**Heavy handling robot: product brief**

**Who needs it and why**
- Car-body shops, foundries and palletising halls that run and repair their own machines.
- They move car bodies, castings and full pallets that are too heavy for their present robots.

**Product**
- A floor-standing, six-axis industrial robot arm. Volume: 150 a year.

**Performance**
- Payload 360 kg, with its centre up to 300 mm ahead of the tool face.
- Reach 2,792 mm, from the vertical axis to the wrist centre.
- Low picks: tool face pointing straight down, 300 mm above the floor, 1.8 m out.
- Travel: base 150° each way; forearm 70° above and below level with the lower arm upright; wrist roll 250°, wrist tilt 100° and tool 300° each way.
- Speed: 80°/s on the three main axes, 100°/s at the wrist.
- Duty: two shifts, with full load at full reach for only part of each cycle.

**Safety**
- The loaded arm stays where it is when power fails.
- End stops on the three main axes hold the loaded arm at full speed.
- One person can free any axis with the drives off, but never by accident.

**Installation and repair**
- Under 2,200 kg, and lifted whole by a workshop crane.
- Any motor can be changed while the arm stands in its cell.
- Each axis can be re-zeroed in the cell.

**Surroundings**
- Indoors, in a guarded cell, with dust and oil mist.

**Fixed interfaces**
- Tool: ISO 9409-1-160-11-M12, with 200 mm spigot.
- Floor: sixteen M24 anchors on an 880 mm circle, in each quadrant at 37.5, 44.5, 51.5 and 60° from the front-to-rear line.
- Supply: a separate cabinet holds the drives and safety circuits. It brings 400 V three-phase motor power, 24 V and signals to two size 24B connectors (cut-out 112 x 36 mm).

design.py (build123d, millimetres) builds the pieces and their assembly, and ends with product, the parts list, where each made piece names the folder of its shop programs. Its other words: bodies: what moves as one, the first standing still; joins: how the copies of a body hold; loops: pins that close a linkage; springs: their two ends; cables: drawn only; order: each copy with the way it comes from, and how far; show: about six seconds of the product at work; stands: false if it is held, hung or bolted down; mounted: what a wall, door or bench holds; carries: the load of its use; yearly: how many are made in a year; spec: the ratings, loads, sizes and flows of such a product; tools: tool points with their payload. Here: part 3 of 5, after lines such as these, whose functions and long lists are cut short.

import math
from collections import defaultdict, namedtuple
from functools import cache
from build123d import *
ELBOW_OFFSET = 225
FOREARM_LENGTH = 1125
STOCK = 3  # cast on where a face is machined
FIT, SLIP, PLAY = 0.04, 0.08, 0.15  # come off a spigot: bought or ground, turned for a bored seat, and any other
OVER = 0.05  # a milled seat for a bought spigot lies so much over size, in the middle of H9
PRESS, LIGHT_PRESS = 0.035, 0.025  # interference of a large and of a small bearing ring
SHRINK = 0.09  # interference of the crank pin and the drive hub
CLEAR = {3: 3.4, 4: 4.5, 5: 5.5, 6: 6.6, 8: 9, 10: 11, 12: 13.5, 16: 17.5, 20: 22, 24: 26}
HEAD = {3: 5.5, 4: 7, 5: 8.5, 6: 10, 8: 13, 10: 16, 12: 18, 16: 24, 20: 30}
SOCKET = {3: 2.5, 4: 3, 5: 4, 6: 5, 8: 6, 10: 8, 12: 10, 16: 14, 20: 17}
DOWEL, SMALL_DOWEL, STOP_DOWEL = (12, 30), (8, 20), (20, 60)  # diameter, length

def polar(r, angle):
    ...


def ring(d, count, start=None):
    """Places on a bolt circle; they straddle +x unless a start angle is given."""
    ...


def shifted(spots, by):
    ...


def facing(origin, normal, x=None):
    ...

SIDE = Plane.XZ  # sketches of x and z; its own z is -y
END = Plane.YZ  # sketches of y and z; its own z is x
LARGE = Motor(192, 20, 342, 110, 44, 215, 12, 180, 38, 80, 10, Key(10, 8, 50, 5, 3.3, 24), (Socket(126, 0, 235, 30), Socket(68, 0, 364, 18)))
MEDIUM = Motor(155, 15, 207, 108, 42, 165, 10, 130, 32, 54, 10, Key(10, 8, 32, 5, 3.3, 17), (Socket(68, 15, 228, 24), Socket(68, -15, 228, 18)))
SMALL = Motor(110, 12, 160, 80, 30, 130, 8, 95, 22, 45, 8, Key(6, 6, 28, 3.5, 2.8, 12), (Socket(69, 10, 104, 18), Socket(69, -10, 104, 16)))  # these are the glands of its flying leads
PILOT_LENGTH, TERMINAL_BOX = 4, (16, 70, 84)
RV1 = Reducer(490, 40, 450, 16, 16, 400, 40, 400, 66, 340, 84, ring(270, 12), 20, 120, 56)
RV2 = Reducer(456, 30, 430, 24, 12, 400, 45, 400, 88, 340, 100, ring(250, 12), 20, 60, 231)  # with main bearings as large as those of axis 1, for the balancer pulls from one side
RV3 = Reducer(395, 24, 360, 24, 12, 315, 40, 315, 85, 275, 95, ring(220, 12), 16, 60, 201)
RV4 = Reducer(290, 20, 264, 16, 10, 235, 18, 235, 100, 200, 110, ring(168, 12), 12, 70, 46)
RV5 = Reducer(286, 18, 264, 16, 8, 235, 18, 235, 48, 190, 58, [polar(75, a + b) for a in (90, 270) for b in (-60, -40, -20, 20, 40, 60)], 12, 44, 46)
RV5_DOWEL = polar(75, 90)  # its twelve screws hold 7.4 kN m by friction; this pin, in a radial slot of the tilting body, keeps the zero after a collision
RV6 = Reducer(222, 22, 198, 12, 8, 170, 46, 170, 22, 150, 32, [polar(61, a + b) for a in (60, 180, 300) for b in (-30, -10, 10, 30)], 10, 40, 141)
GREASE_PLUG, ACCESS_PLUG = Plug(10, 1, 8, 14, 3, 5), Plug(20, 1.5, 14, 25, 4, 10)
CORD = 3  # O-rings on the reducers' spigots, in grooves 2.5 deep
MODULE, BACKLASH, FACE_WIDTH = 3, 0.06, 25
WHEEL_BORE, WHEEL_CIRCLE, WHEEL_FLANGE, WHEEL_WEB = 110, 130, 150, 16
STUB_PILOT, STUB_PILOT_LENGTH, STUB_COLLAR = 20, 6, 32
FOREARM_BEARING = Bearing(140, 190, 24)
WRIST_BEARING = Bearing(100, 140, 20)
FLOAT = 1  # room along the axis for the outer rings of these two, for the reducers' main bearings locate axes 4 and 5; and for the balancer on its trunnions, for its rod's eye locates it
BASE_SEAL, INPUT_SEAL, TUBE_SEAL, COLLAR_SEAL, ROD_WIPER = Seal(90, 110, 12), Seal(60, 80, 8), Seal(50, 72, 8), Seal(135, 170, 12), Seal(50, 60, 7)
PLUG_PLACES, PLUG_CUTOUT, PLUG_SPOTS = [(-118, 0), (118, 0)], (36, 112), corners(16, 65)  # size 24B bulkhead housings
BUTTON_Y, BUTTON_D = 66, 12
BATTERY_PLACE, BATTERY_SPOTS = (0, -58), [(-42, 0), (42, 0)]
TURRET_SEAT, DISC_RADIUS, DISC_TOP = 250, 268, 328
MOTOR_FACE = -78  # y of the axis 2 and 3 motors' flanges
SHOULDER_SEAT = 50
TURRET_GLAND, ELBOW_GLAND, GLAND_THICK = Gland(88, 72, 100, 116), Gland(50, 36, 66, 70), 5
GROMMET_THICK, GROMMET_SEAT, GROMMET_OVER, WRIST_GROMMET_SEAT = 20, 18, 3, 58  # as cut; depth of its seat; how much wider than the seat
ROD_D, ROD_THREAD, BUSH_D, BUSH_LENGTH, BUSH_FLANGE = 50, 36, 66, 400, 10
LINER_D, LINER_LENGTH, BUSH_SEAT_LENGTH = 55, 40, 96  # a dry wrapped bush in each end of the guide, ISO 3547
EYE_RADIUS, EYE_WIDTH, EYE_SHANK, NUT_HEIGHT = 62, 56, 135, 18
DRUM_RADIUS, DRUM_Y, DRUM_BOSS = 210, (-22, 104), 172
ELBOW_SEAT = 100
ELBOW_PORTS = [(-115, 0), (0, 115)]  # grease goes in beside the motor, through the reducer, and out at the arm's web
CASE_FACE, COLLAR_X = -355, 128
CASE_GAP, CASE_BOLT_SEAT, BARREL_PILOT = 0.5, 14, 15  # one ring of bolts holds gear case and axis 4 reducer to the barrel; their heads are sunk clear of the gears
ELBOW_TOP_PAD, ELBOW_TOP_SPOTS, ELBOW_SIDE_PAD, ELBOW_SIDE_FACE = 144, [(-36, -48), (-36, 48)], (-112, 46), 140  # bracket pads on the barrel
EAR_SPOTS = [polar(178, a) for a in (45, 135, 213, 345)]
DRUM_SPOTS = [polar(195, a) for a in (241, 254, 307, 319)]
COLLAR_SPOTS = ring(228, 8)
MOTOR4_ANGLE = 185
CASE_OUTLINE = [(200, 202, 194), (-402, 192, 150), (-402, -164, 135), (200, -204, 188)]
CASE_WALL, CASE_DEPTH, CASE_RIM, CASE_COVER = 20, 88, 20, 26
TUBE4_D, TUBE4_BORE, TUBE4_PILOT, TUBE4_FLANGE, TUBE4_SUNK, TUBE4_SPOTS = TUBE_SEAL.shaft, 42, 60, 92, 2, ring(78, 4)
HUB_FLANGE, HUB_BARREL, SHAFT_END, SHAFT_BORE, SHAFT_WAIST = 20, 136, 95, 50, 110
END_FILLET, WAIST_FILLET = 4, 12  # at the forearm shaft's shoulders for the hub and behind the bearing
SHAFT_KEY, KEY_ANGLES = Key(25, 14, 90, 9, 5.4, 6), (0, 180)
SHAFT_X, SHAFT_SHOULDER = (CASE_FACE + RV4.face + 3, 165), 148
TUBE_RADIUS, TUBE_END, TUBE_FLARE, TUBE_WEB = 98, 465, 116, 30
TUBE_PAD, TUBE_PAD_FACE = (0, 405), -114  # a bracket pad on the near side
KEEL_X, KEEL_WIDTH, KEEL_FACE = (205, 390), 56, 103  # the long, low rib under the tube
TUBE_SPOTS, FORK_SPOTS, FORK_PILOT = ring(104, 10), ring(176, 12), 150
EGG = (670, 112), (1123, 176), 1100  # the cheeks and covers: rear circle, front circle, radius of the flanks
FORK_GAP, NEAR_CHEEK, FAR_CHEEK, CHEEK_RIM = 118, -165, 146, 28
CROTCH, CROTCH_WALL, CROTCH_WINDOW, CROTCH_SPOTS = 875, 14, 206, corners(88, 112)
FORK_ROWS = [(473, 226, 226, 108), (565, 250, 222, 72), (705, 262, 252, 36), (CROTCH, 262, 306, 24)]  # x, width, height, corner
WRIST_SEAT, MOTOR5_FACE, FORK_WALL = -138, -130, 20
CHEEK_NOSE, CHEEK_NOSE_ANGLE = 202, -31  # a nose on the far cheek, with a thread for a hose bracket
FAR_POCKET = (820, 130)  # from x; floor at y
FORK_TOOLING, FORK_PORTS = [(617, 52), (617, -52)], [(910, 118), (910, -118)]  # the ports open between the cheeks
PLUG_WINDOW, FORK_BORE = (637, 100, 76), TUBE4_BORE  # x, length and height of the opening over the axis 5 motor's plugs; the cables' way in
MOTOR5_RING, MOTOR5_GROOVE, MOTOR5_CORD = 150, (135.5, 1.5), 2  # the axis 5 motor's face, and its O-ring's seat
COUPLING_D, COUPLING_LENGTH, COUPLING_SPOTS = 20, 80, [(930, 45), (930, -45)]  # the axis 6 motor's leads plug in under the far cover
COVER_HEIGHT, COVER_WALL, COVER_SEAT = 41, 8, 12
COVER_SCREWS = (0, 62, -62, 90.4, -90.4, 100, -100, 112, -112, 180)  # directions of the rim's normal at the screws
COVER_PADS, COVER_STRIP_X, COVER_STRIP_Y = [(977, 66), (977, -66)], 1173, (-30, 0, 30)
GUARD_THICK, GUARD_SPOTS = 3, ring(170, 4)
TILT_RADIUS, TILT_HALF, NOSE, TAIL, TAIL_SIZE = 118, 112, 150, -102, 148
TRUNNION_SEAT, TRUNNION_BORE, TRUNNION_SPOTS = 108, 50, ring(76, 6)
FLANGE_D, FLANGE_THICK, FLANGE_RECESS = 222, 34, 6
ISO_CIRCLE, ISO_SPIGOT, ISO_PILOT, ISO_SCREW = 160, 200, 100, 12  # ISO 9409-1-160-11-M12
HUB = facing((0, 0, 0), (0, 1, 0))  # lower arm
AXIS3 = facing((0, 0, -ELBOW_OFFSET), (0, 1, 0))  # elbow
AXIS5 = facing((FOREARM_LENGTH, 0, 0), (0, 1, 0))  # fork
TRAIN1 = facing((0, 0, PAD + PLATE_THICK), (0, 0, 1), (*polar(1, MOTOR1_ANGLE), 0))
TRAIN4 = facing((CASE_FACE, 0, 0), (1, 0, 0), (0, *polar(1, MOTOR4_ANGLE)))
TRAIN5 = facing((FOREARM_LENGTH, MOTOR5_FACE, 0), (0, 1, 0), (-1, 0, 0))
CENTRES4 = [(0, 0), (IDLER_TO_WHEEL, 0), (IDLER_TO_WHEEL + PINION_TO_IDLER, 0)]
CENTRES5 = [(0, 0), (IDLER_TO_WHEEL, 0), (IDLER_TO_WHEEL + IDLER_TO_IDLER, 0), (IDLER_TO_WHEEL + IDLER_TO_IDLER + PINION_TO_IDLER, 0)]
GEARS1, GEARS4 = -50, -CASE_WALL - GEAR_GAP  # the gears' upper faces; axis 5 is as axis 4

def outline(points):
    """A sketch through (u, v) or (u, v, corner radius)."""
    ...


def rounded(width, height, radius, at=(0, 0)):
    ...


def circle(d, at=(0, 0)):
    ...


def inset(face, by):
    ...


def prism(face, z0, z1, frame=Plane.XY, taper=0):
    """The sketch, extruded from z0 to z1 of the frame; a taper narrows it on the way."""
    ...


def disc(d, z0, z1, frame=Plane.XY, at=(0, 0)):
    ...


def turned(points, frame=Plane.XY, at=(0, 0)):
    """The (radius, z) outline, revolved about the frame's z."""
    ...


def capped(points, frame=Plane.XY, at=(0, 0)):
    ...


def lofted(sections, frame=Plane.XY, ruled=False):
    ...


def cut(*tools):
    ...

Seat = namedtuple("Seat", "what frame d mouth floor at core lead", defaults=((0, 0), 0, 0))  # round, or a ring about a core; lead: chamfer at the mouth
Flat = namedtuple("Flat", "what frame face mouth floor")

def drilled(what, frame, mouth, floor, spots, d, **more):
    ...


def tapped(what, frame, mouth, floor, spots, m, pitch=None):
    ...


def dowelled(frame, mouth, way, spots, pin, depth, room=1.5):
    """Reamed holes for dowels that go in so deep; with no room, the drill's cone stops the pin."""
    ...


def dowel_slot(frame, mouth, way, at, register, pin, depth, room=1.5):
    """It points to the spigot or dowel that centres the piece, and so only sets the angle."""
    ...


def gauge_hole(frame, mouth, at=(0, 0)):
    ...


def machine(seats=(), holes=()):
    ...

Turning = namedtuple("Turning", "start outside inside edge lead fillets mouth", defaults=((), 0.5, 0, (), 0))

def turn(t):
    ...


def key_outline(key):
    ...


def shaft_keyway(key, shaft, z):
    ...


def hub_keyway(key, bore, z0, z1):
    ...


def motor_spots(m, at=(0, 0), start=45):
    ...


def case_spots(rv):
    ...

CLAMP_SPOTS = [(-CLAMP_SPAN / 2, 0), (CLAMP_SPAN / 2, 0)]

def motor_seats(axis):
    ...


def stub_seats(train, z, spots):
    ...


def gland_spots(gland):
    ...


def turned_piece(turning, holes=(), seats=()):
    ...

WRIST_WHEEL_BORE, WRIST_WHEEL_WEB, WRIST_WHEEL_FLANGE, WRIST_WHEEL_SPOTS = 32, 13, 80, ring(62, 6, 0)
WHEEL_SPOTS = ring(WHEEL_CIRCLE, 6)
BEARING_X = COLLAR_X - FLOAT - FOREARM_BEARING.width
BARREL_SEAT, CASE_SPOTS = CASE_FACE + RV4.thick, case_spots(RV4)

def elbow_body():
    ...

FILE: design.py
@cache
def elbow_rooms():
    with BuildPart() as barrel:
        add(capped([(RV4.flange / 2 - 1, CASE_FACE - STOCK), (RV4.flange / 2 - 1, BARREL_SEAT - STOCK), (RV4.body / 2 - STOCK, BARREL_SEAT - STOCK), (RV4.body / 2 - STOCK, BARREL_SEAT + BARREL_PILOT - 1),
                    (RV4.body / 2 + 5, BARREL_SEAT + BARREL_PILOT + 12, 4), (RV4.body / 2 + 5, -245, 20), (116, -60), (116, 80, 10), (88, 90), (88, BEARING_X - FLOAT + STOCK),
                    (FOREARM_BEARING.outside / 2 - STOCK, BEARING_X - FLOAT + STOCK), (FOREARM_BEARING.outside / 2 - STOCK, COLLAR_X + STOCK)], END))
        walls = capped([(DRUM_BOSS + 17, -140), (DRUM_BOSS + 15, -72), (DRUM_BOSS + 4, -64), (140, -50), (140, 44), (166, 52), (194, 72), (214, 90), (214, 140)], AXIS3)
        cut(walls & prism(rounded(400, 600, 1, (-114, 0)), -400, 400))
    with BuildPart() as drum:
        add(capped([(INPUT_SEAL.shaft / 2 + 5, MOTOR_FACE - STOCK), (INPUT_SEAL.shaft / 2 + 5, -54), (84, -54, 8), (88, -42, 4), (124, -42, 12), (124, ELBOW_SEAT - RV3.back + 1),
                    (RV3.spigot / 2 - STOCK, ELBOW_SEAT - RV3.back + 1), (RV3.spigot / 2 - STOCK, ELBOW_SEAT + STOCK), (RV3.flange / 2 + 4, ELBOW_SEAT + STOCK), (RV3.flange / 2 + 5, 132)], AXIS3))
        add(turned([(110, -42), (152, -42, 12), (154, -6, 10), (180, -6, 12), (180, 48, 14), (110, 48)], AXIS3) - capped([(131, -300), (131, 60), (150, 100), (150, 300)], END))
    return barrel.part + drum.part


ELBOW_SEATS = [
    Seat("barrel's end", END, 316, CASE_FACE - STOCK - 1, CASE_FACE + CASE_GAP, core=270),
    Seat("axis 4 flange face", END, RV4.flange + 3, CASE_FACE + CASE_GAP, BARREL_SEAT, core=220),
    Seat("axis 4 pilot", END, RV4.body + OVER, BARREL_SEAT, BARREL_SEAT + BARREL_PILOT + 8, core=191, lead=1),
    Seat("collar face", END, 266, COLLAR_X + STOCK + 1, COLLAR_X, core=170),
    Seat("bearing seat", END, FOREARM_BEARING.outside, COLLAR_X, BEARING_X - FLOAT, core=146, lead=1),
    Seat("axis 3 flange face", AXIS3, RV3.flange + 4, ELBOW_SEAT + STOCK + 1, ELBOW_SEAT, core=RV3.spigot - 20),
    Seat("axis 3 spigot seat", AXIS3, RV3.spigot + OVER, ELBOW_SEAT, ELBOW_SEAT - RV3.back - 2, core=RV3.spigot - 72, lead=1),
    Seat("motor face", AXIS3, 2 * DRUM_BOSS, MOTOR_FACE - STOCK - 1, MOTOR_FACE),
    *motor_seats(AXIS3)]
ELBOW_HOLES = [
    *tapped("axis 4 reducer", END, BARREL_SEAT, BARREL_SEAT + 22, CASE_SPOTS, RV4.screw),
    *drilled("fixture holes", END, CASE_FACE + 2, CASE_FACE + 21, EAR_SPOTS, 8),
    *tapped("collar", END, COLLAR_X, COLLAR_X - 17, COLLAR_SPOTS, 8),
    *tapped("axis 3 reducer", AXIS3, ELBOW_SEAT, ELBOW_SEAT - 23, case_spots(RV3), RV3.screw),
    *tapped("axis 3 motor", AXIS3, MOTOR_FACE, MOTOR_FACE + 23, motor_spots(LARGE), LARGE.screw),
    *drilled("grease ports", AXIS3, MOTOR_FACE - STOCK, -36, ELBOW_PORTS, 9, tap=GREASE_PLUG.d, tap_depth=15, pitch=GREASE_PLUG.pitch),
    *gauge_hole(END, DRUM_RADIUS, (DRUM_Y[1] - 18, -ELBOW_OFFSET)),
    *drilled("bracket holes", AXIS3, DRUM_Y[1], 10, [(x, -z) for x, z in DRUM_SPOTS], 8),
    *drilled("bracket holes, near side", AXIS3, -71, 12, [(x, -z) for x, z in DRUM_SPOTS], 8),
    *tapped("top pad", Plane.XY, ELBOW_TOP_PAD, ELBOW_TOP_PAD - 12, ELBOW_TOP_SPOTS, 8)]


@cache
def make_elbow_housing():
    with BuildPart() as elbow:
        add(elbow_body())
        cut(elbow_rooms())
        machine(ELBOW_SEATS, ELBOW_HOLES)
    return elbow.part


CASE_REAR = CASE_FACE - CASE_DEPTH
COVER_REAR = CASE_REAR - CASE_COVER
CASE_CLAMPS = facing((COVER_REAR, -100, 60), (-1, 0, 0), (0, 0, -1)), facing((COVER_REAR, -245, -55), (-1, 0, 0))
TUBE4_FACE = COVER_REAR + TUBE4_SUNK


def case_section(by):
    return inset(outline(CASE_OUTLINE), by) if by else outline(CASE_OUTLINE)


def spaced(face, count):
    wire = face.outer_wire()
    return [(round(p.X), round(p.Y)) for p in (wire.position_at(k / count) for k in range(count))]


CASE_COVER_SPOTS = spaced(case_section(CASE_RIM / 2), 12)
CASE_DOWELS, CASE_DOWEL_DEPTH = spaced(case_section(CASE_RIM / 2), 24)[1::12], 13  # they centre the cover's tube in its seal
CASE_PORTS, CASE_THREAD = [(-320, 110), (-320, -85)], (12, 168)
CASE_PAD = rounded(150, 80, 6, (-240, 156))


@cache
def case_body():
    front = CASE_FACE - 2
    with BuildPart() as case:
        add(lofted([(CASE_REAR - STOCK, case_section(0)), (front, case_section(2.5))], END, True))
        fillet(case.faces().sort_by(Axis.X)[-1].edges(), 16)
        add(prism(CASE_PAD, CASE_REAR - STOCK, CASE_REAR + 34, END, taper=2))
        add(capped([(160, -3), (157, STOCK)], TRAIN4))
        add(prism(rounded(MEDIUM.frame + 10, MEDIUM.frame + 10, 14, polar(CENTRES4[2][0], MOTOR4_ANGLE)), front - 1, CASE_FACE + STOCK, END, taper=10))
    return case.part


@cache
def case_rooms():
    with BuildPart() as room:
        add(lofted([(CASE_REAR - STOCK, case_section(CASE_RIM)), (CASE_FACE - CASE_WALL - 2, case_section(CASE_RIM + 3))], END, True))
        add([disc(d - 2 * STOCK, STOCK, -CASE_WALL - 3, TRAIN4, at) for d, at in ((RV4.spigot, CENTRES4[0]), (MEDIUM.pilot, CENTRES4[2]))])
    return room.part


MOTOR4_SPOTS = motor_spots(MEDIUM, CENTRES4[2], 45 + 180 - MOTOR4_ANGLE)
CASE_SEATS = [
    Flat("rim", END, case_section(-18), CASE_REAR - STOCK - 1, CASE_REAR),
    Seat("idler face", TRAIN4, 40, -CASE_WALL - 3, -CASE_WALL, CENTRES4[1]),
    *stub_seats(TRAIN4, -CASE_WALL, CENTRES4[1:2]),
    *[Seat("spot faces", END, 21.5, CASE_FACE - CASE_WALL - 3, CASE_FACE - CASE_BOLT_SEAT, p) for p in CASE_SPOTS],
    Seat("housing face", TRAIN4, 324, STOCK + 1, 0, core=RV4.spigot - 20),
    Flat("motor face", END, rounded(MEDIUM.frame + 20, MEDIUM.frame + 20, 10, polar(CENTRES4[2][0], MOTOR4_ANGLE)), CASE_FACE + STOCK + 1, CASE_FACE),
    Seat("reducer bore", TRAIN4, RV4.spigot + OVER, 0, -CASE_WALL - 3, core=RV4.spigot - 44, lead=1),
    Seat("motor bore", TRAIN4, MEDIUM.pilot + OVER, 0, -CASE_WALL - 3, CENTRES4[2], core=86, lead=1)]
CASE_HOLES = [
    *tapped("cover", END, CASE_REAR, CASE_REAR + 20, CASE_COVER_SPOTS, 8),
    *drilled("housing bolts", END, CASE_FACE, CASE_FACE - CASE_WALL - 1, CASE_SPOTS, CLEAR[10]),
    *dowelled(END, CASE_REAR, 1, CASE_DOWELS, SMALL_DOWEL, CASE_DOWEL_DEPTH),
    *tapped("motor", TRAIN4, 0, -CASE_WALL - 5, MOTOR4_SPOTS, MEDIUM.screw),
    *tapped("idler", TRAIN4, -CASE_WALL + STUB_PILOT_LENGTH + 0.5, 1, CENTRES4[1:2], 10),
    *tapped("bracket thread", END, CASE_FACE - 2, CASE_FACE - 11, [CASE_THREAD], 6),
    *tapped("bracket pad", Plane.XY, 196, 184, [(CASE_REAR + 17, -295), (CASE_REAR + 17, -185)], 8)]


@cache
def make_gear_case():
    with BuildPart() as case:
        add(case_body())
        cut(case_rooms())
        machine(CASE_SEATS, CASE_HOLES)
    return case.part


@cache
def case_cover_body():
    with BuildPart() as cover:
        add(lofted([(CASE_REAR + STOCK, case_section(0)), (CASE_REAR - 14, case_section(0.6))], END, True))
        add(lofted([(CASE_REAR - 13, case_section(CASE_RIM + 1)), (COVER_REAR, case_section(CASE_RIM + 22))], END, True))
    return cover.part


def case_cover_rooms():
    return lofted([(CASE_REAR + STOCK, case_section(CASE_RIM + 3)), (COVER_REAR + 12, case_section(CASE_RIM + 26))], END, True)


CASE_COVER_SEATS = [Flat("face", END, case_section(-12), CASE_REAR + STOCK + 1, CASE_REAR),
                    Seat("tube face", END, TUBE4_FLANGE + 4, COVER_REAR - 1, TUBE4_FACE),
                    Seat("tube seat", END, TUBE4_PILOT, TUBE4_FACE, COVER_REAR + 13, lead=1),
                    *[Seat("spot faces", END, 16, CASE_REAR - 15, CASE_REAR - 12, p) for p in CASE_COVER_SPOTS]]
CASE_COVER_SLOT = dowel_slot(END, CASE_REAR, -1, CASE_DOWELS[1], CASE_DOWELS[0], SMALL_DOWEL, SMALL_DOWEL[1] - CASE_DOWEL_DEPTH)
CASE_COVER_HOLES = [*drilled("screws", END, CASE_REAR, CASE_REAR - 13, CASE_COVER_SPOTS, CLEAR[8]),
                    *dowelled(END, CASE_REAR, -1, CASE_DOWELS[:1], SMALL_DOWEL, SMALL_DOWEL[1] - CASE_DOWEL_DEPTH),
                    *tapped("guard tube", END, TUBE4_FACE, COVER_REAR + 14, TUBE4_SPOTS, 6),
                    *tapped("grease ports", END, COVER_REAR, COVER_REAR + 14, CASE_PORTS, 10, 1),
                    *[h for pad in CASE_CLAMPS for h in tapped("harness clamps", pad, 0, -14, CLAMP_SPOTS, 6)]]


@cache
def make_gear_case_cover():
    with BuildPart() as cover:
        add(case_cover_body())
        cut(case_cover_rooms())
        machine([*CASE_COVER_SEATS, CASE_COVER_SLOT], CASE_COVER_HOLES)
    return cover.part


# ================================================================ forearm; the turned pieces have their own z along axis 4
OUTPUT4 = CASE_FACE + RV4.face
HUB_LENGTH = 106
DRIVE_HUB = Turning(OUTPUT4 - 5, [(RV4.out + 12, HUB_FLANGE + 5), (HUB_BARREL, HUB_LENGTH - HUB_FLANGE)], [(RV4.out + FIT, 5), (SHAFT_END, HUB_LENGTH)], mouth=END_FILLET + 0.5)
DRIVE_HUB_HOLES = drilled("screws", Plane.XY, OUTPUT4, OUTPUT4 + HUB_FLANGE + 1, RV4.out_spots, CLEAR[RV4.out_screw])
SHAFT_PILOT, SHOULDER_LENGTH, HUB_END = 76, 10, OUTPUT4 + HUB_LENGTH
# The hub is shrunk on, which alone holds 7 kN m; the keys are a safeguard. Reducer, hub and shaft go into the barrel from behind as one.
SHAFT = Turning(SHAFT_X[0], [(SHAFT_END + SHRINK, HUB_END - SHAFT_X[0]), (SHAFT_WAIST, BEARING_X - SHOULDER_LENGTH - HUB_END), (SHAFT_SHOULDER, SHOULDER_LENGTH), (FOREARM_BEARING.bore + PRESS, COLLAR_X - BEARING_X),
                             (COLLAR_SEAL.shaft, SHAFT_X[1] - COLLAR_X), (SHAFT_PILOT - PLAY, 6)], [(SHAFT_BORE, SHAFT_X[1] + 6 - SHAFT_X[0])], 1,
                fillets=[(HUB_END, END_FILLET), (BEARING_X - SHOULDER_LENGTH, WAIST_FILLET)])
SHAFT_HOLES = tapped("tube", Plane.XY, SHAFT_X[1], SHAFT_X[1] - 34, TUBE_SPOTS, 16)
COLLAR_THICK = 14
COLLAR = Turning(COLLAR_X, [(250, COLLAR_THICK), (208, 16)], [(COLLAR_SEAL.outside - 8, 14), (COLLAR_SEAL.outside, 16)], 1)
TOP = facing((0, 0, 0), (0, 1, 0))  # on a turned piece of the forearm or wrist, its z points up and its -y forward
COLLAR_HOLES = [*drilled("screws", Plane.XY, COLLAR_X + COLLAR_THICK, COLLAR_X - 1, COLLAR_SPOTS, CLEAR[8], sink=17.9), *gauge_hole(TOP, COLLAR.outside[1][0] / 2, (0, -COLLAR_X - 22))]


@cache
def make_drive_hub():
    with BuildPart() as hub:
        turn(DRIVE_HUB)
        cut(*[hub_keyway(SHAFT_KEY, SHAFT_END, OUTPUT4, OUTPUT4 + HUB_LENGTH).rotate(Axis.Z, a) for a in KEY_ANGLES])
        machine(holes=DRIVE_HUB_HOLES)
    return hub.part


@cache
def make_forearm_shaft():
    with BuildPart() as shaft:
        turn(SHAFT)
        cut(*[shaft_keyway(SHAFT_KEY, SHAFT_END, SHAFT_X[0] + SHAFT_KEY.start).rotate(Axis.Z, a) for a in KEY_ANGLES])
        machine(holes=SHAFT_HOLES)
    return shaft.part


@cache
def make_collar():
    return turned_piece(COLLAR, COLLAR_HOLES)


TUBE_START = SHAFT_X[1]
TUBE_OUTSIDE = [(TUBE_RADIUS + 6, TUBE_START), (TUBE_RADIUS + 6, TUBE_START + 16, 4), (TUBE_RADIUS, TUBE_START + 24, 10), (TUBE_RADIUS, TUBE_END - 95, 100), (TUBE_FLARE, TUBE_END - 40, 60), (TUBE_FLARE, TUBE_END)]
TUBE_BOLT_FACE = 136
TUBE_ROOM = [(FORK_PILOT / 2 - 1, TUBE_START + TUBE_WEB + STOCK), (TUBE_RADIUS - 13, TUBE_START + TUBE_WEB + 20), (TUBE_RADIUS - 13, TUBE_END - 80), (FORK_PILOT / 2 - STOCK, TUBE_END - 50)]
TUBE_HOLES = [*drilled("shaft bolts", Plane.XY, TUBE_START, TUBE_START + TUBE_WEB + 1, TUBE_SPOTS, CLEAR[16]), *tapped("fork", Plane.XY, TUBE_END, TUBE_END - 26, FORK_SPOTS, 12),
              *gauge_hole(TOP, TUBE_OUTSIDE[0][0], (0, -TUBE_START - 8)), *tapped("bracket pad", END, TUBE_PAD_FACE, TUBE_PAD_FACE + 10, shifted([(-12, 0), (12, 0)], TUBE_PAD), 6)]


def tube_body(stock=0):
    ends = [(r, z + stock * ((z == TUBE_END) - (z == TUBE_START)), *rest) for r, z, *rest in TUBE_OUTSIDE]
    keel = prism(rounded(KEEL_WIDTH, KEEL_X[1] - KEEL_X[0], 12, (0, sum(KEEL_X) / 2)), TUBE_RADIUS - 8, KEEL_FACE + 1, SIDE, taper=10) & disc(2 * KEEL_FACE, TUBE_START, TUBE_END)
    return capped(ends) + keel + prism(rounded(50, 46, 5, TUBE_PAD), 10 - TUBE_RADIUS, TUBE_PAD_FACE, END, taper=3)


def tube_rooms(stock=0):
    pilot, mouth = SHAFT_PILOT / 2 - stock, FORK_PILOT / 2 - stock
    rear = [(pilot, TUBE_START - stock)] if stock else [(pilot + 1, TUBE_START), (pilot, TUBE_START + 1)]
    front = [(mouth, TUBE_END + stock)] if stock else [(mouth - STOCK, TUBE_END - 14), (mouth, TUBE_END - 14), (mouth, TUBE_END - 1), (mouth + 1, TUBE_END)]
    web = TUBE_START + TUBE_WEB
    seat = [(pilot, web + stock)] if stock else [(pilot, web), (TUBE_BOLT_FACE / 2, web), (TUBE_BOLT_FACE / 2, web + STOCK)]
    return capped([*rear, *seat, *TUBE_ROOM, *front])


@cache
def make_forearm_tube():
    with BuildPart() as tube:
        add(tube_body())
        cut(tube_rooms())
        machine(holes=TUBE_HOLES)
    return tube.part


# ================================================================ wrist
def egg_point(angle, by):
    """The point of the cheeks' outline, moved in by so much, whose normal has that direction."""
    (x1, r1), (x2, r2), flank = EGG
    x = ((flank - r1) ** 2 - (flank - r2) ** 2 + x2 ** 2 - x1 ** 2) / (2 * (x2 - x1))
    z = math.sqrt((flank - r1) ** 2 - (x - x1) ** 2)
    joints = [math.degrees(math.atan2(z, xc - x)) for xc in (x2, x1)]
    if angle is None:
        return joints
    a = abs(angle)
    centre, r = ((x2, 0), r2) if a <= joints[0] else ((x, -z), flank) if a < joints[1] else ((x1, 0), r1)
    u, v = shifted([polar(r - by, a)], centre)[0]
    return u, math.copysign(v, angle)


def egg(by=0):
    front, rear = egg_point(None, by)
    mid = (front + rear) / 2
    return Face(Wire([Edge.make_three_point_arc(*(egg_point(a, by) for a in arc)) for arc in ((-front, 0, front), (front, mid, rear), (rear, 180, -rear), (-rear, -mid, -front))]))


COVER_SPOTS = [egg_point(a, 15) for a in COVER_SCREWS]
FORK_INSIDE = TUBE_END + 30  # the rear wall's inner face
MOTOR5 = FOREARM_LENGTH - CENTRES5[3][0]
FORK_FLOOR = MOTOR5_FACE - FORK_WALL
FORK_END_TOOLING = ring(116, 4)


def on_nose(r, turn=0):
    return shifted([polar(r, CHEEK_NOSE_ANGLE + turn)], (FOREARM_LENGTH, 0))[0]


@cache
def fork_body():
    with BuildPart() as fork:
        add(lofted([(x, rounded(w, h, r)) for x, w, h, r in FORK_ROWS], END))
        add(capped([(FORK_PILOT / 2 + STOCK, TUBE_END - 10), (FORK_PILOT / 2 + STOCK, TUBE_END - STOCK), (TUBE_FLARE + 1, TUBE_END - STOCK), (TUBE_FLARE + 1, TUBE_END + 22, 10)], END))
        for y0, y1 in ((-FORK_GAP, NEAR_CHEEK - STOCK), (FORK_GAP, FAR_CHEEK + STOCK)):
            add(prism(egg(), -y0, -y1, SIDE))
        add(prism(outline([on_nose(EGG[1][1] - 8, -26), on_nose(CHEEK_NOSE, 0) + (24,), on_nose(EGG[1][1] - 8, 26)]), -FORK_GAP, 3 - FAR_CHEEK, SIDE))
        cut(prism(rounded(500, 2 * FORK_GAP, 1, (CROTCH + 250, 0)), -300, 300))
        cut(prism(egg(CHEEK_RIM), -FORK_FLOOR - 1, 200, SIDE), prism(egg(CHEEK_RIM), -FAR_CHEEK + 3, -200, SIDE))
        cut(prism((egg(CHEEK_RIM + 1) & rounded(600, 500, 1, (FAR_POCKET[0] + 300, 0))) - circle(196, (FOREARM_LENGTH, 0)), -FAR_POCKET[1], -FAR_CHEEK, SIDE))
        add([disc(44, -FORK_WALL + 2, -FORK_WALL - STOCK, TRAIN5, p) for p in CENTRES5[1:3]])
    return fork.part


@cache
def fork_rooms():
    with BuildPart() as room:
        rows = [(FORK_INSIDE, 210, 210, 102), (565, 222, 200, 66), (705, 232, 226, 24), (CROTCH - CROTCH_WALL, 232, 272, 14)]
        add(lofted([(x, rounded(w, h, r)) for x, w, h, r in rows], END))
        add([disc(FORK_BORE - 2 * STOCK, TUBE_END - 10, FORK_INSIDE + 3, END), disc(ELBOW_GLAND.seat, FORK_INSIDE - GROMMET_SEAT, FORK_INSIDE + 3, END)])
        add(disc(CROTCH_WINDOW, CROTCH - CROTCH_WALL - 1, CROTCH, END))
        add(prism(rounded(180, 180, 30, (MOTOR5, 0)), -MOTOR5_FACE + 1, -FAR_CHEEK + 3, SIDE))
        add(prism(rounded(*PLUG_WINDOW[1:], 30, (PLUG_WINDOW[0], 0)), -80, -FAR_CHEEK + 3, SIDE))
        cut(disc(MOTOR5_RING - 3, -2, STOCK, TRAIN5, CENTRES5[3]), *[disc(22, -2, STOCK, TRAIN5, p) for p in motor_spots(MEDIUM, CENTRES5[3])])
        add(disc(MEDIUM.pilot - 2 * STOCK, STOCK + 1, -FORK_WALL + 1, TRAIN5, CENTRES5[3]))
        add(capped([(RV5.flange / 2 - 1, FORK_FLOOR + 1), (RV5.flange / 2 - 1, WRIST_SEAT - STOCK), (RV5.body / 2 - STOCK, WRIST_SEAT - STOCK), (RV5.body / 2 - STOCK, -FORK_GAP)], AXIS5))
        add(disc(WRIST_BEARING.outside - 14, FORK_GAP, FAR_CHEEK - 3, AXIS5))
    return room.part


WRIST_BEARING_Y = FORK_GAP + 5
FORK_SEATS = [
    Seat("rear face and spigot", END, 2 * TUBE_FLARE + 10, TUBE_END - 11, TUBE_END, core=FORK_PILOT - PLAY),
    Flat("near rim", SIDE, egg(-12), -NEAR_CHEEK + STOCK + 1, -NEAR_CHEEK),
    Seat("cable bore", END, FORK_BORE, TUBE_END - 10, FORK_INSIDE - GROMMET_SEAT + 2, lead=1),
    Seat("reducer face", AXIS5, RV5.flange + 3, FORK_FLOOR - 1, WRIST_SEAT, core=RV5.body - 20),
    Seat("reducer bore", AXIS5, RV5.body + OVER, WRIST_SEAT, -FORK_GAP + 1, core=RV5.body - 44, lead=1),
    Seat("motor bore", TRAIN5, MEDIUM.pilot + OVER, -FORK_WALL + 1, STOCK + 1, CENTRES5[3], core=86),
    *[Seat("idler faces", TRAIN5, 50, -FORK_WALL - STOCK - 1, -FORK_WALL, p) for p in CENTRES5[1:3]],
    *stub_seats(TRAIN5, -FORK_WALL, CENTRES5[1:3]),
    Flat("far rim", SIDE, egg(-12), -FAR_CHEEK - STOCK - 1, -FAR_CHEEK),
    Seat("bearing seat", AXIS5, WRIST_BEARING.outside, FAR_CHEEK - 3, WRIST_BEARING_Y - FLOAT, core=96, lead=1),
    Seat("motor face", TRAIN5, MOTOR5_RING, STOCK + 1, 0, CENTRES5[3], core=MOTOR5_RING - 26),
    Seat("O-ring seat", TRAIN5, MOTOR5_GROOVE[0], 0, -MOTOR5_GROOVE[1], CENTRES5[3], core=MOTOR5_GROOVE[0] - 26),
    *[Seat("motor pads", TRAIN5, 25, STOCK + 1, 0, p) for p in motor_spots(MEDIUM, CENTRES5[3])]]
P_CLIP_D = 20  # diameter of the cable, pipe or hose that it holds
P_CLIP_W = 15  # width of the steel band
P_CLIP_T = 1  # thickness of the band
P_CLIP_LINER = 1.8  # thickness of the rubber under the band
P_CLIP_BEND = 1.5  # inner radius of the upper leg's bend
P_CLIP_HOLE = 6.4  # screw hole
P_CLIP_HX = 19.5  # from the bundle's axis to the screw, whose head passes the loop
P_CLIP_END = 27  # from the bundle's axis to the legs' end
P_CLIP_RUN = 8.33  # straight rubber on the lower leg
P_CLIP_ARC = 298  # how far the rubber goes round the loop
P_CLIP_WIDE = 17.4  # width over the rubber
CLIP_HEIGHT, CLIP_FOOT = P_CLIP_D / 2 + P_CLIP_LINER + P_CLIP_T, 2 * P_CLIP_T + 0.2
COUPLING_Y = FAR_POCKET[1] + CLIP_HEIGHT
CLIP_SPOTS = [(x, z + math.copysign(P_CLIP_HX, z)) for x, z in COUPLING_SPOTS]

FORK_HOLES = [
    *tapped("gland", END, FORK_INSIDE, FORK_INSIDE - 14, gland_spots(ELBOW_GLAND), 6),
    *drilled("tube bolts", END, FORK_INSIDE, TUBE_END - 1, FORK_SPOTS, CLEAR[12], sink=26.9),
    *drilled("drains", END, TUBE_END - 10, FORK_INSIDE + 3, FORK_END_TOOLING, 8),
    *tapped("near cover", SIDE, -NEAR_CHEEK, -NEAR_CHEEK - 15, COVER_SPOTS, 6),
    *tapped("far cover", SIDE, -FAR_CHEEK, -FAR_CHEEK + 15, COVER_SPOTS, 6),
    *tapped("reducer", AXIS5, WRIST_SEAT, -FORK_GAP + 3, case_spots(RV5), RV5.screw),
    *tapped("motor", TRAIN5, -FORK_WALL + 1, 3, motor_spots(MEDIUM, CENTRES5[3]), MEDIUM.screw),
    *tapped("idlers", TRAIN5, -FORK_WALL + STUB_PILOT_LENGTH + 0.5, 2, CENTRES5[1:3], 10),
    *tapped("plugged holes", SIDE, -FORK_FLOOR - 1, 108, FORK_TOOLING + FORK_PORTS, 10, 1),
    *tapped("plugged holes", SIDE, -FAR_POCKET[1], 3 - FORK_GAP, FORK_PORTS, 10, 1),
    *drilled("fixture holes", SIDE, -FAR_CHEEK + 3, -100, FORK_TOOLING, 8),
    *tapped("bracket thread", SIDE, 3 - FAR_CHEEK, 3 - FORK_GAP, [on_nose(CHEEK_NOSE - 18)], 8),
    *tapped("clips", SIDE, -FAR_POCKET[1], 2 - FORK_GAP, CLIP_SPOTS, 6),
    *gauge_hole(Plane.XY, EGG[1][1], (FOREARM_LENGTH, -FORK_GAP - 14)),
    *tapped("guard", AXIS5, FAR_CHEEK - 3, FORK_GAP - 2, GUARD_SPOTS, 5),
    *tapped("crotch plate", END, CROTCH, CROTCH - CROTCH_WALL - 2, CROTCH_SPOTS, 6)]


@cache
def make_fork():
    with BuildPart() as fork:
        add(fork_body())
        cut(fork_rooms())
        machine(FORK_SEATS, FORK_HOLES)
    return fork.part


@cache
def cover_body():
    top = COVER_HEIGHT
    with BuildPart() as cover:
        add(lofted([(-STOCK, egg()), (14, egg(1)), (19, egg(6)), (top, egg(48))], ruled=True))
        add([prism(rounded(40, 26, 4, p), top - 1, top + 9, taper=5) for p in COVER_PADS])
        add(prism(rounded(24, 88, 4, (COVER_STRIP_X, 0)), top - 1, top + 9, taper=5))
    return cover.part


def cover_rooms():
    return lofted([(-STOCK, egg(CHEEK_RIM - 2)), (14, egg(CHEEK_RIM + 1)), (COVER_HEIGHT - COVER_WALL, egg(47))], ruled=True)


COVER_SEATS = [Flat("face", Plane.XY, egg(-12), -STOCK - 1, 0), *[Seat("counterbores", Plane.XY, 12, 30, COVER_SEAT, p) for p in COVER_SPOTS]]
COVER_HOLES = [*drilled("screws", Plane.XY, 0, COVER_SEAT + 1, COVER_SPOTS, CLEAR[6]),
               *tapped("bracket pads", Plane.XY, COVER_HEIGHT + 9, COVER_HEIGHT + 1, [(x + dx, y) for x, y in COVER_PADS for dx in (-10, 10)] + [(COVER_STRIP_X, y) for y in COVER_STRIP_Y], 6)]


@cache
def make_wrist_cover():
    with BuildPart() as cover:
        add(cover_body())
        cut(cover_rooms())
        machine(COVER_SEATS, COVER_HOLES)
    return cover.part


def guard_sketch():
    with BuildSketch() as guard:
        add(egg(10))
        with Locations((CROTCH + 10, 0)):
            with Locations((0, 100)):
                RectangleRounded(500, 500, 10, align=(Align.MIN, Align.MAX), mode=Mode.INTERSECT)
        with Locations((FOREARM_LENGTH, 0)):
            Circle(WRIST_BEARING.outside / 2 - 6, mode=Mode.SUBTRACT)
    return guard.sketch


GUARD_HOLES = drilled("screws", Plane.XY, GUARD_THICK, -1, shifted(GUARD_SPOTS, (FOREARM_LENGTH, 0)), CLEAR[5], sink=11.2)


@cache
def make_cheek_guard():
    with BuildPart() as guard:
        extrude(guard_sketch(), GUARD_THICK)
        machine(holes=GUARD_HOLES)
    return guard.part


def crotch_sketch():
    with BuildSketch() as plate:
        RectangleRounded(2 * FORK_GAP - 12, 270, 16)
        with Locations(*CROTCH_SPOTS):
            Circle(CLEAR[6] / 2, mode=Mode.SUBTRACT)
    return plate.sketch


@cache
def make_crotch_plate():
    with BuildPart() as plate:
        extrude(crotch_sketch(), GUARD_THICK)
    return plate.part


TILT_SEAT = WRIST_SEAT + RV5.face


@cache
def tilt_body():
    with BuildPart() as tilt:
        add(capped([(TILT_RADIUS - 3, -TILT_HALF, 3), (TILT_RADIUS, -20, 200), (TILT_RADIUS - 3, 98, 22), (70, 102, 6), (66, TILT_HALF)], HUB))
        add(capped([(TILT_HALF - 12, 20), (TILT_HALF - 0.5, 85, 100), (TILT_HALF - 0.5, NOSE + STOCK)], END))
        add(prism(rounded(TAIL_SIZE, TAIL_SIZE, 38), TAIL - 24, 0, END))
        add(prism(rounded(20, 24, 3, (NOSE - 13, 0)), TILT_HALF - 8, TILT_HALF + 3, SIDE))  # the tab beside the near cheek
        cut(capped([(RV5.body / 2 + 5, -TILT_HALF - 1), (RV5.body / 2 + 4, TILT_SEAT - 7), (RV5.out / 2 - STOCK, TILT_SEAT - 7), (RV5.out / 2 - STOCK, TILT_SEAT - STOCK)], HUB))
    return tilt.part


@cache
def tilt_rooms():
    with BuildPart() as room:
        add(prism(rounded(124, 124, 30), TAIL - 10, NOSE - RV6.back, END))
        add(prism(rounded(60, 70, 12, (53, 0)), -42, NOSE - RV6.back, END))
        add(disc(RV6.spigot - 2 * STOCK, NOSE - RV6.back - 0.5, NOSE + STOCK, END))
        add(capped([(TILT_RADIUS - 17, -46, 14), (TILT_RADIUS - 19, 84, 18), (50, 86)], HUB))
        add(disc(TRUNNION_BORE, 60, TILT_HALF, HUB))
    return room.part


TILT_SEATS = [
    Seat("nose face", END, 2 * TILT_HALF + 8, NOSE + STOCK + 1, NOSE, core=150),
    Seat("axis 6 seat", END, RV6.spigot + OVER, NOSE, NOSE - RV6.back - 2, core=126, lead=1),
    Seat("axis 5 seat", HUB, RV5.out + OVER, TILT_SEAT - 7, TILT_SEAT, lead=1),
    Seat("trunnion seat", HUB, WRIST_BEARING.bore + PLAY, TILT_HALF, TRUNNION_SEAT, lead=0.5)]
TILT_THROUGH = sorted(RV5.out_spots, key=lambda p: abs(p[1]))[:4]  # these threads run out into the motor's room; the others are blind
TILT_SLOT = dowel_slot(HUB, TILT_SEAT, 1, RV5_DOWEL, (0, 0), DOWEL, DOWEL[1] / 2)
TILT_HOLES = [*tapped("axis 6 reducer", END, NOSE, NOSE - 19, case_spots(RV6), RV6.screw),
              *tapped("axis 5 reducer", HUB, TILT_SEAT, TILT_SEAT + 22, TILT_THROUGH, RV5.out_screw),
              *tapped("axis 5 reducer", HUB, TILT_SEAT, TILT_SEAT + 20, [p for p in RV5.out_spots if p not in TILT_THROUGH], RV5.out_screw),
              *tapped("trunnion", HUB, TRUNNION_SEAT, TRUNNION_SEAT - 15, TRUNNION_SPOTS, 8),
              *gauge_hole(Plane.XY, TILT_RADIUS - 1, (0, -66)), *gauge_hole(Plane.XY, TILT_HALF - 0.5, (NOSE - 12, 0))]


@cache
def make_tilting_body():
    with BuildPart() as tilt:
        add(tilt_body())
        cut(tilt_rooms())
        machine([*TILT_SEATS, TILT_SLOT], TILT_HOLES)
    return tilt.part


TRUNNION_END = WRIST_BEARING_Y + WRIST_BEARING.width + 8
WRIST_TRUNNION = Turning(TRUNNION_SEAT, [(WRIST_BEARING.bore + PRESS, TRUNNION_END - 8 - TRUNNION_SEAT), (WRIST_BEARING.bore + 12, 8)],
                         [(WRIST_GROMMET_SEAT, GROMMET_SEAT), (TRUNNION_BORE, TRUNNION_END - TRUNNION_SEAT - GROMMET_SEAT)], 1)
WRIST_TRUNNION_HOLES = drilled("screws", Plane.XY, TRUNNION_END, TRUNNION_SEAT - 1, TRUNNION_SPOTS, CLEAR[8], sink=17.9)
FLANGE = Turning(-FLANGE_THICK, [(FLANGE_D, FLANGE_THICK - 6), (ISO_SPIGOT - FIT, 6)], [(RV6.out + FIT, FLANGE_RECESS), (0, FLANGE_THICK - FLANGE_RECESS - 8), (ISO_PILOT, 8)], 1)
FLANGE_SEAT = -14
FLANGE_SEATS = [Seat("counterbores", Plane.XY, 17.5, 0, FLANGE_SEAT, p) for p in RV6.out_spots]
FLANGE_HOLES = [*drilled("screws", Plane.XY, 0, FLANGE_RECESS - FLANGE_THICK - 1, RV6.out_spots, CLEAR[RV6.out_screw]),
                *tapped("tool", Plane.XY, 0, -20, ring(ISO_CIRCLE, 12, 90)[1:], ISO_SCREW),
                *drilled("dowel", Plane.XY, 0, -16, ring(ISO_CIRCLE, 12, 90)[:1], ISO_SCREW, ream=ISO_SCREW),
                *gauge_hole(TOP, FLANGE_D / 2, (0, 24))]


@cache
def make_wrist_trunnion():
    return turned_piece(WRIST_TRUNNION, WRIST_TRUNNION_HOLES)


@cache
def make_tool_flange():
    return turned_piece(FLANGE, FLANGE_HOLES, FLANGE_SEATS)


# ================================================================ bought: servo motors; the flange's face is z = 0, the shaft points to -z
def motor_rooms(m):
    """Diameters of the stator and its bore, and the z at which the stator, the brake and their room end."""
    return round(0.84 * m.frame), round(0.55 * m.frame), round(0.68 * m.length), round(0.86 * m.length)


@cache
def make_motor(m):
    stator, _, _, end = motor_rooms(m)
    notch = m.circle / 2 / math.sqrt(2) - HEAD[m.screw] / 2 - 3
    with BuildPart() as motor:
        extrude(rounded(m.frame, m.frame, 12), m.flange)
        with BuildSketch(Plane.XY.offset(m.flange)):
            RectangleRounded(m.frame, 2 * notch, 3)
            RectangleRounded(2 * notch, m.frame, 3)
        extrude(amount=m.length - m.flange)
        add([capped([(m.cap / 2, m.length), (m.cap / 2, m.length + m.cap_height, 3), (10, m.length + m.cap_height)]), disc(m.pilot - FIT, -PILOT_LENGTH, 0)])
        if m is LARGE:
            add(prism(rounded(*TERMINAL_BOX[1:], 6, (0, m.sockets[0].z)), m.frame / 2, m.frame / 2 + TERMINAL_BOX[0], END))
        add([disc(s.d, 30, s.tip, END, (s.y, s.z)) for s in m.sockets])
        cut(*[disc(s.d - 5, s.tip - 1, s.tip, END, (s.y, s.z)) for s in m.sockets], *[disc(CLEAR[m.screw], 0, m.flange, at=p) for p in motor_spots(m)])
        cut(capped([(m.shaft / 2 + 4.1, -PILOT_LENGTH), (m.shaft / 2 + 4.1, m.flange), (stator / 2, m.flange), (stator / 2, end), (m.shaft / 2 + 0.1, end), (m.shaft / 2 + 0.1, m.length),
                    (29, m.length), (29, m.length + m.cap_height - 5)]))
    return motor.part


@cache
def make_stator(m):
    stator, bore, stack, _ = motor_rooms(m)
    heads = [(stator / 2 - 6, m.flange + 4, 4), (stator / 2 - 6, m.flange + 20), (stator / 2, m.flange + 20), (stator / 2, stack - 16), (stator / 2 - 6, stack - 16), (stator / 2 - 6, stack, 4)]
    with BuildPart() as wound:
        add(turned([(bore / 2, m.flange + 4), *heads, (bore / 2, stack)]))
    return wound.part


@cache
def make_rotor(m):
    _, bore, stack, end = motor_rooms(m)
    out, pack = m.shaft_length - PILOT_LENGTH - 1, stack - m.flange - 36
    rows = [(m.shaft - 0.02, out), (m.shaft + 8, PILOT_LENGTH + 1 + m.flange + 0.1), (m.shaft + 16, 19.9), (bore - 1.5, pack), (m.shaft + 8, end - stack + 15.9), (m.shaft, m.length - end), (10, 14)]
    with BuildPart() as rotor:
        turn(Turning(-m.shaft_length, rows))
        cut(shaft_keyway(m.key, m.shaft, -m.key.start - m.key.length), disc(m.end_screw, -m.shaft_length, -m.shaft_length + 2.6 * m.end_screw))
    return rotor.part


@cache
def make_brake(m):
    stator, _, stack, end = motor_rooms(m)
    with BuildPart() as brake:
        turn(Turning(stack + 6, [(stator - 16, 8), (stator - 4, end - stack - 14)], [(m.shaft + 9, end - stack - 6)]))
    return brake.part


@cache
def make_encoder():
    with BuildPart() as encoder:
        turn(Turning(0, [(56, 22)], [(10.2, 16), (0, 6)]))
    return encoder.part


# ================================================================ bought: cycloidal reducers
def flange_z(rv):
    return (-rv.thick, 0) if rv is RV5 else (0, rv.thick)


def ring_z(rv):
    """Where the O-ring lies, and the diameter that it seals."""
    return (10, rv.body) if rv is RV5 else (-9, rv.spigot)


def carrier_z(rv):
    """The carrier's rear, and both faces of the pin ring that runs in its waist."""
    rear = -rv.back + (16 if rv is RV6 else 0)
    return rear, rear + 0.25 * (rv.length - rear), rear + 0.6 * (rv.length - rear)


def head_z(rv):
    """Where the case screws bear; in the elbow and the wrist they are sunk."""
    sunk = rv.thick - rv.screw - 0.5
    return -sunk if rv is RV5 else sunk if rv in (RV3, RV6) else rv.thick


PORT6_FACE = RV6.flange / 2 - GREASE_PLUG.thick - 0.5
PORTS6 = [facing((0, 0, RV6.thick / 2), (0, s, 0)) for s in (1, -1)]  # grease goes in and out at the axis 6 unit's rim


@cache
def make_reducer_case(axis):
    rv = REDUCERS[axis]
    (z0, z1), (groove, sealed), (rear, low, high) = flange_z(rv), ring_z(rv), carrier_z(rv)
    rows = [(rv.spigot - FIT, z0 + rv.back), (rv.flange, rv.thick), (rv.body - FIT, rv.length - z1)]
    bore = [(rv.bore + 2, rear + rv.back), (rv.out + 0.2, low - rear + 0.1), (rv.out - 11.8, high - low - 0.2), (rv.out + 0.2, rv.length - high + 0.1)]
    with BuildPart() as case:
        turn(Turning(-rv.back, [row for row in rows if row[1]], [row for row in bore if row[1]], 1))
        cut(turned([(sealed / 2 - 2.5, groove - 2), (sealed / 2, groove - 2), (sealed / 2, groove + 2), (sealed / 2 - 2.5, groove + 2)]))
        cut(*[disc(CLEAR[rv.screw], z0, z1, at=p) for p in case_spots(rv)])
        if rv in (RV3, RV5, RV6):
            cut(*[disc(HEAD[rv.screw] + 1.5, head_z(rv), z0 if rv is RV5 else z1, at=p) for p in case_spots(rv)])
        if rv is RV6:
            cut(disc(SMALL.pilot, -rv.back, -rv.back + PILOT_LENGTH + 1), disc(SMALL.shaft + 10, -rv.back, rear), *[disc(SMALL.screw, -rv.back, rear - 1, at=p) for p in motor_spots(SMALL)])
            port = [(2.5, rv.out / 2 - 8), (2.5, PORT6_FACE - 11), (GREASE_PLUG.d / 2, PORT6_FACE - 11), (GREASE_PLUG.d / 2, PORT6_FACE), (7.5, PORT6_FACE), (7.5, rv.flange / 2)]
            cut(*[capped(port, side) for side in PORTS6])
    return case.part


def output_depth(rv):
    return 2 * rv.out_screw + 2


@cache
def make_reducer_output(axis):
    rv = REDUCERS[axis]
    rear, low, high = carrier_z(rv)
    start = rear + 0.2
    bore = [(rv.bore + 0.2, rv.face - 20.1 - start), (rv.bore + 6.2, 8.2), (TUBE_SEAL.outside if rv is RV4 else rv.bore + 0.2, 11.9)]
    with BuildPart() as carrier:
        turn(Turning(start, [(rv.out - FIT, low - start), (rv.out - 12, high - low), (rv.out - FIT, rv.face - high)], bore, 1))
        if rv is RV5:
            cut(*[capped([(10, start), (10, RV5_BOLTS), (CLEAR[rv.out_screw] / 2, RV5_BOLTS), (CLEAR[rv.out_screw] / 2, rv.face)], at=p) for p in rv.out_spots])
            cut(disc(DOWEL[0], rv.face - DOWEL[1] / 2, rv.face, at=RV5_DOWEL))
        else:
            cut(*[disc(rv.out_screw, rv.face - output_depth(rv), rv.face, at=p) for p in rv.out_spots])
    return carrier.part


REDUCERS = dict(enumerate((RV1, RV2, RV3, RV4, RV5, RV6), 1))
RV5_BOLTS = -5  # where the heads of its through bolts bear
SLEEVES = {1: (TURRET_SEAT - TRAIN1.origin.Z - GEARS1 + WHEEL_WEB, 96), 4: (GEARS4 - FACE_WIDTH + WHEEL_WEB, TUBE4_D + 4)}  # z of the wheel's web; bore
COAXIAL = {2: (LARGE, MOTOR_FACE - SHOULDER_SEAT), 3: (LARGE, MOTOR_FACE - ELBOW_SEAT), 6: (SMALL, -RV6.back)}  # motor; z of its flange
WHEEL5_Z = MOTOR5_FACE + GEARS4 - WRIST_SEAT
WHEEL5_FLANGE = WHEEL5_Z - FACE_WIDTH + WRIST_WHEEL_WEB, WHEEL5_Z + 1
INPUT_WEB = 8


@cache
def make_input_gear(axis):
    rv = REDUCERS[axis]
    head = lambda z: [(rv.bore, rv.face - 20 - z), (rv.bore + 6, 8)]
    with BuildPart() as shaft:
        if axis in SLEEVES:
            z, bore = SLEEVES[axis]
            turn(Turning(z - 8, [(WHEEL_BORE - FIT, 8), (WHEEL_FLANGE, 14), *head(z + 14)], [(bore, rv.face - 4 - z)]))
            cut(*[disc(8, z, z + 14, at=p) for p in WHEEL_SPOTS])
        elif axis in COAXIAL:
            m, flange = COAXIAL[axis]
            z, deep = flange + PILOT_LENGTH + 1, m.shaft_length - PILOT_LENGTH
            turn(Turning(z, head(z), [(m.shaft, deep), (CLEAR[m.end_screw], INPUT_WEB), (HEAD[m.end_screw] + 3, rv.face - 12 - z - deep - INPUT_WEB)]))
            cut(hub_keyway(m.key, m.shaft, z, z + deep - 1))
        else:
            z = WHEEL5_Z - FACE_WIDTH + 1
            turn(Turning(z, [(WRIST_WHEEL_BORE - FIT, WRIST_WHEEL_WEB - 1), (WRIST_WHEEL_FLANGE, WHEEL5_FLANGE[1] - WHEEL5_FLANGE[0]), *head(WHEEL5_FLANGE[1])]))
            cut(*[disc(8, *WHEEL5_FLANGE, at=p) for p in WRIST_WHEEL_SPOTS])
    return shaft.part


# ================================================================ bought: bearings, seals and small parts
def races(b):
    """Thickness of a ring, and radius of the path and of the rolling elements."""
    section = (b.outside - b.bore) / 2
    return 0.27 * section, (b.outside + b.bore) / 4, 0.3 * section


@cache
def make_inner_ring(b):
    wall, path, ball = races(b)
    with BuildPart() as inner:
        turn(Turning(0, [(b.bore + 2 * wall, b.width)], [(b.bore, b.width)]))
        with Locations((0, 0, b.width / 2)):
            Torus(path, ball)
    return inner.part


@cache
def make_outer_ring(b):
    wall, path, ball = races(b)
    with BuildPart() as outer:
        turn(Turning(0, [(b.outside, b.width)], [(b.outside - 2 * wall, b.width)]))
        with Locations((0, 0, b.width / 2)):
            Torus(path, ball + 0.05, mode=Mode.SUBTRACT)
    return outer.part


@cache
def make_seal(s):
    """DIN 3760 A; the air side is z = 0."""
    r, h, w = s.shaft / 2, (s.outside - s.shaft) / 2, s.width
    case = [(0.93, 0), (1, 0.1), (1, 0.9), (0.93, 1), (0.76, 1), (0.72, 0.95), (0.72, 0.28)]
    lip = [(0.3, 0.28), (0.25, 0.42), (0.3, 0.56), (0.36, 0.88), (0.3, 0.95), (0.23, 0.95), (0, 0.72), (0.2, 0.28), (0.22, 0)]
    with BuildPart() as seal:
        add(turned([(r + a * h, b * w) for a, b in case] + [(r + a * w, b * w) for a, b in lip]))
    return seal.part


@cache
def make_o_ring(inside, cord=CORD):
    with BuildPart() as o_ring:
        Torus((inside + cord) / 2, cord / 2)
    return o_ring.part


@cache
def make_key(key):
    with BuildPart() as parallel:
        extrude(key_outline(key), key.height)
        chamfer(parallel.edges().group_by(Axis.Z)[0] + parallel.edges().group_by(Axis.Z)[-1], {6: 0.3, 10: 0.5, 25: 0.7}[key.width])
    return parallel.part


@cache
def make_liner():
    return turned_piece(Turning(0, [(LINER_D, LINER_LENGTH)], [(ROD_D, LINER_LENGTH)]))


@cache
def make_dowel(pin):
    return turned_piece(Turning(0, [pin], edge=0.6))


def hexagon(across):
    return outline(ring(across / math.cos(math.radians(30)), 6))


@cache
def make_cap_screw(m, length):
    with BuildPart() as screw:
        add(capped([(m / 2 - 0.6, -length), (m / 2, 0.6 - length), (m / 2, 0), (HEAD[m] / 2, 0), (HEAD[m] / 2, 0.9 * m), (HEAD[m] / 2 - 0.09 * m, m)]))
        cut(prism(hexagon(SOCKET[m]), 0.45 * m, m))
    return screw.part


@cache
def make_button_screw(m, length):
    r, high = 0.875 * m, 0.55 * m
    with BuildPart() as screw:
        add(capped([(m / 2 - 0.1 * m, -length), (m / 2, 0.1 * m - length), (m / 2, 0), (r, 0), (r, 0.2 * high), (0.75 * r, 0.72 * high, m), (0.44 * r, high)]))
        cut(prism(hexagon(0.62 * m), 0.3 * high, high))
    return screw.part


@cache
def make_sunk_screw(m, length):
    with BuildPart() as screw:
        add(capped([(0.4 * m, -length), (m / 2, 0.1 * m - length), (m / 2, -0.62 * m), (1.12 * m, 0)]))
        cut(prism(hexagon(0.62 * m), -0.44 * m, 0))
    return screw.part


WASHER_THICK = 2.5


@cache
def make_large_washer():
    return turned_piece(Turning(0, [(30, WASHER_THICK)], [(10.5, WASHER_THICK)], 0.2))


SMALL_WASHER_THICK = 2


@cache
def make_washer():
    """ISO 7089 M10; it spreads a head's load on aluminium."""
    return turned_piece(Turning(0, [(20, SMALL_WASHER_THICK)], [(10.5, SMALL_WASHER_THICK)], 0.2))


@cache
def make_rod_nut():
    with BuildPart() as nut:
        extrude(hexagon(55), NUT_HEIGHT)
        add(turned([(ROD_THREAD / 2, 0), (26, 0), (32, 3), (32, NUT_HEIGHT - 3), (26, NUT_HEIGHT), (ROD_THREAD / 2, NUT_HEIGHT)]), mode=Mode.INTERSECT)
    return nut.part


@cache
def make_plug(p):
    with BuildPart() as plug:
        turn(Turning(-p.length, [(p.d, p.length), (p.collar, p.thick)]))
        cut(prism(hexagon(p.socket), p.thick - 0.3 * p.d - 2, p.thick))
    return plug.part


TERMINAL = namedtuple("Terminal", "hole width thick reach tube barrel")(6.4, 10, 1.7, 18, 5.5, 8)  # 6 mm2, M6


@cache
def make_ring_terminal():
    t = TERMINAL
    neck = t.reach - t.barrel
    with BuildPart() as lug:
        extrude(outline([(-t.width / 2, -t.width / 2, 4.9), (t.width / 2, -t.width / 2), (neck + 1, -2), (neck + 1, 2), (t.width / 2, t.width / 2), (-t.width / 2, t.width / 2, 4.9)]), t.thick)
        add(disc(t.tube, neck, t.reach, END, (0, t.tube / 2 + 0.1)))
        cut(disc(t.hole, 0, t.thick))
    return lug.part


SET_SCREW = 10


@cache
def make_set_screw():
    with BuildPart() as screw:
        turn(Turning(-SET_SCREW, [(8, SET_SCREW)], edge=0.8))
        cut(prism(hexagon(4), -4, 0))
    return screw.part


@cache
def make_buffer(b):
    with BuildPart() as buffer:
        add(capped([(b.thread / 2, -b.stud), (b.thread / 2, 0), (b.d / 2, 0), (b.d / 2 - 1, b.height, 4), (2, b.height)]))
    return buffer.part


PLUG_BACK, EAR = 16, 4


@cache
def make_connector():
    with BuildPart() as housing:
        extrude(rounded(43, 140, 4), EAR)
        extrude(rounded(43, 118, 5), 29)
        extrude(rounded(PLUG_CUTOUT[0] - 2, PLUG_CUTOUT[1] - 2, 3), -PLUG_BACK)
        add([disc(7, -26, 26, END, (y, 17)) for y in (-42, 42)])
        cut(prism(rounded(35, 110, 3), 18, 29), *[disc(CLEAR[4], 0, EAR, at=p) for p in PLUG_SPOTS])
    return housing.part


@cache
def make_coupling():
    """A plug and its socket, mated; they lie along x."""
    half, r = COUPLING_LENGTH / 2, COUPLING_D / 2
    with BuildPart() as coupling:
        add(capped([(r - 3, -half), (r, 8 - half), (r, 10), (r + 1, 10), (r + 1, 24), (r, 24), (r, half - 8), (r - 3, half)], END))
    return coupling.part


@cache
def make_p_clip_band():
    r, b = P_CLIP_D / 2 + P_CLIP_LINER + P_CLIP_T / 2, P_CLIP_BEND + P_CLIP_T / 2  # to the middle of the band: the loop, the upper leg's bend
    zl, zu = r + P_CLIP_T / 2, 1.5 * P_CLIP_T + 0.2
    fall = math.asin((zl - zu - b) / (r + b))
    xb = (r + b) * math.cos(fall)
    deg = math.degrees(fall)
    with BuildPart() as band:
        with BuildLine(Plane.XZ) as path:
            Line((P_CLIP_END, P_CLIP_T / 2), (0, P_CLIP_T / 2))
            CenterArc((0, zl), r, -90, -270 - deg)
            CenterArc((xb, zu + b), b, 180 - deg, 90 + deg)
            Line((xb, zu), (P_CLIP_END, zu))
        with BuildSketch(Plane(origin=(P_CLIP_END, 0, P_CLIP_T / 2), x_dir=(0, 1, 0), z_dir=(-1, 0, 0))):
            Rectangle(P_CLIP_W, P_CLIP_T)
        sweep(path=path.line)
        with Locations((P_CLIP_HX, 0)):
            Cylinder(P_CLIP_HOLE / 2, 10, mode=Mode.SUBTRACT)
        fillet(band.edges().filter_by(Axis.Z).group_by(Axis.X)[-1], 0.4 * P_CLIP_W)  # the legs' rounded ends
    return band.part


@cache
def make_p_clip_liner():
    r = P_CLIP_D / 2 + P_CLIP_LINER  # the band's inside
    zl = r + P_CLIP_T
    with BuildPart() as liner:
        with BuildSketch(Plane.YZ) as channel:  # a channel that grips the band's edges
            with Locations((0, (P_CLIP_T + P_CLIP_LINER - 0.8) / 2)):
                Rectangle(P_CLIP_WIDE, P_CLIP_T + P_CLIP_LINER + 0.8)
            with Locations((0, P_CLIP_T / 2)):
                Rectangle(P_CLIP_W + 0.1, P_CLIP_T + 0.1, mode=Mode.SUBTRACT)
            with Locations((0, -0.5)):
                Rectangle(P_CLIP_W - 4, 1.2, mode=Mode.SUBTRACT)
        extrude(amount=P_CLIP_RUN)
        revolve(channel.sketch, axis=Axis((0, 0, zl), (0, 1, 0)), revolution_arc=P_CLIP_ARC)
        split(bisect_by=Plane.XY)  # the screw presses the lips flat on the face below
    return liner.part


@cache
def make_battery():
    with BuildPart() as pack:
        extrude(rounded(96, 12, 3), EAR)
        extrude(rounded(68, 32, 4), 20)
        cut(*[disc(CLEAR[4], 0, EAR, at=p) for p in BATTERY_SPOTS])
    return pack.part


BUTTON_BACK = 22


@cache
def make_push_button():
    with BuildPart() as button:
        turn(Turning(-BUTTON_BACK, [(6, 4), (10.5, 6), (BUTTON_D, 12), (15, 1.5), (9, 1.5)], edge=0.3))
    return button.part


@cache
def make_button_nut():
    with BuildPart() as nut:
        extrude(hexagon(15), 3)
        cut(disc(BUTTON_D, 0, 3))
    return nut.part
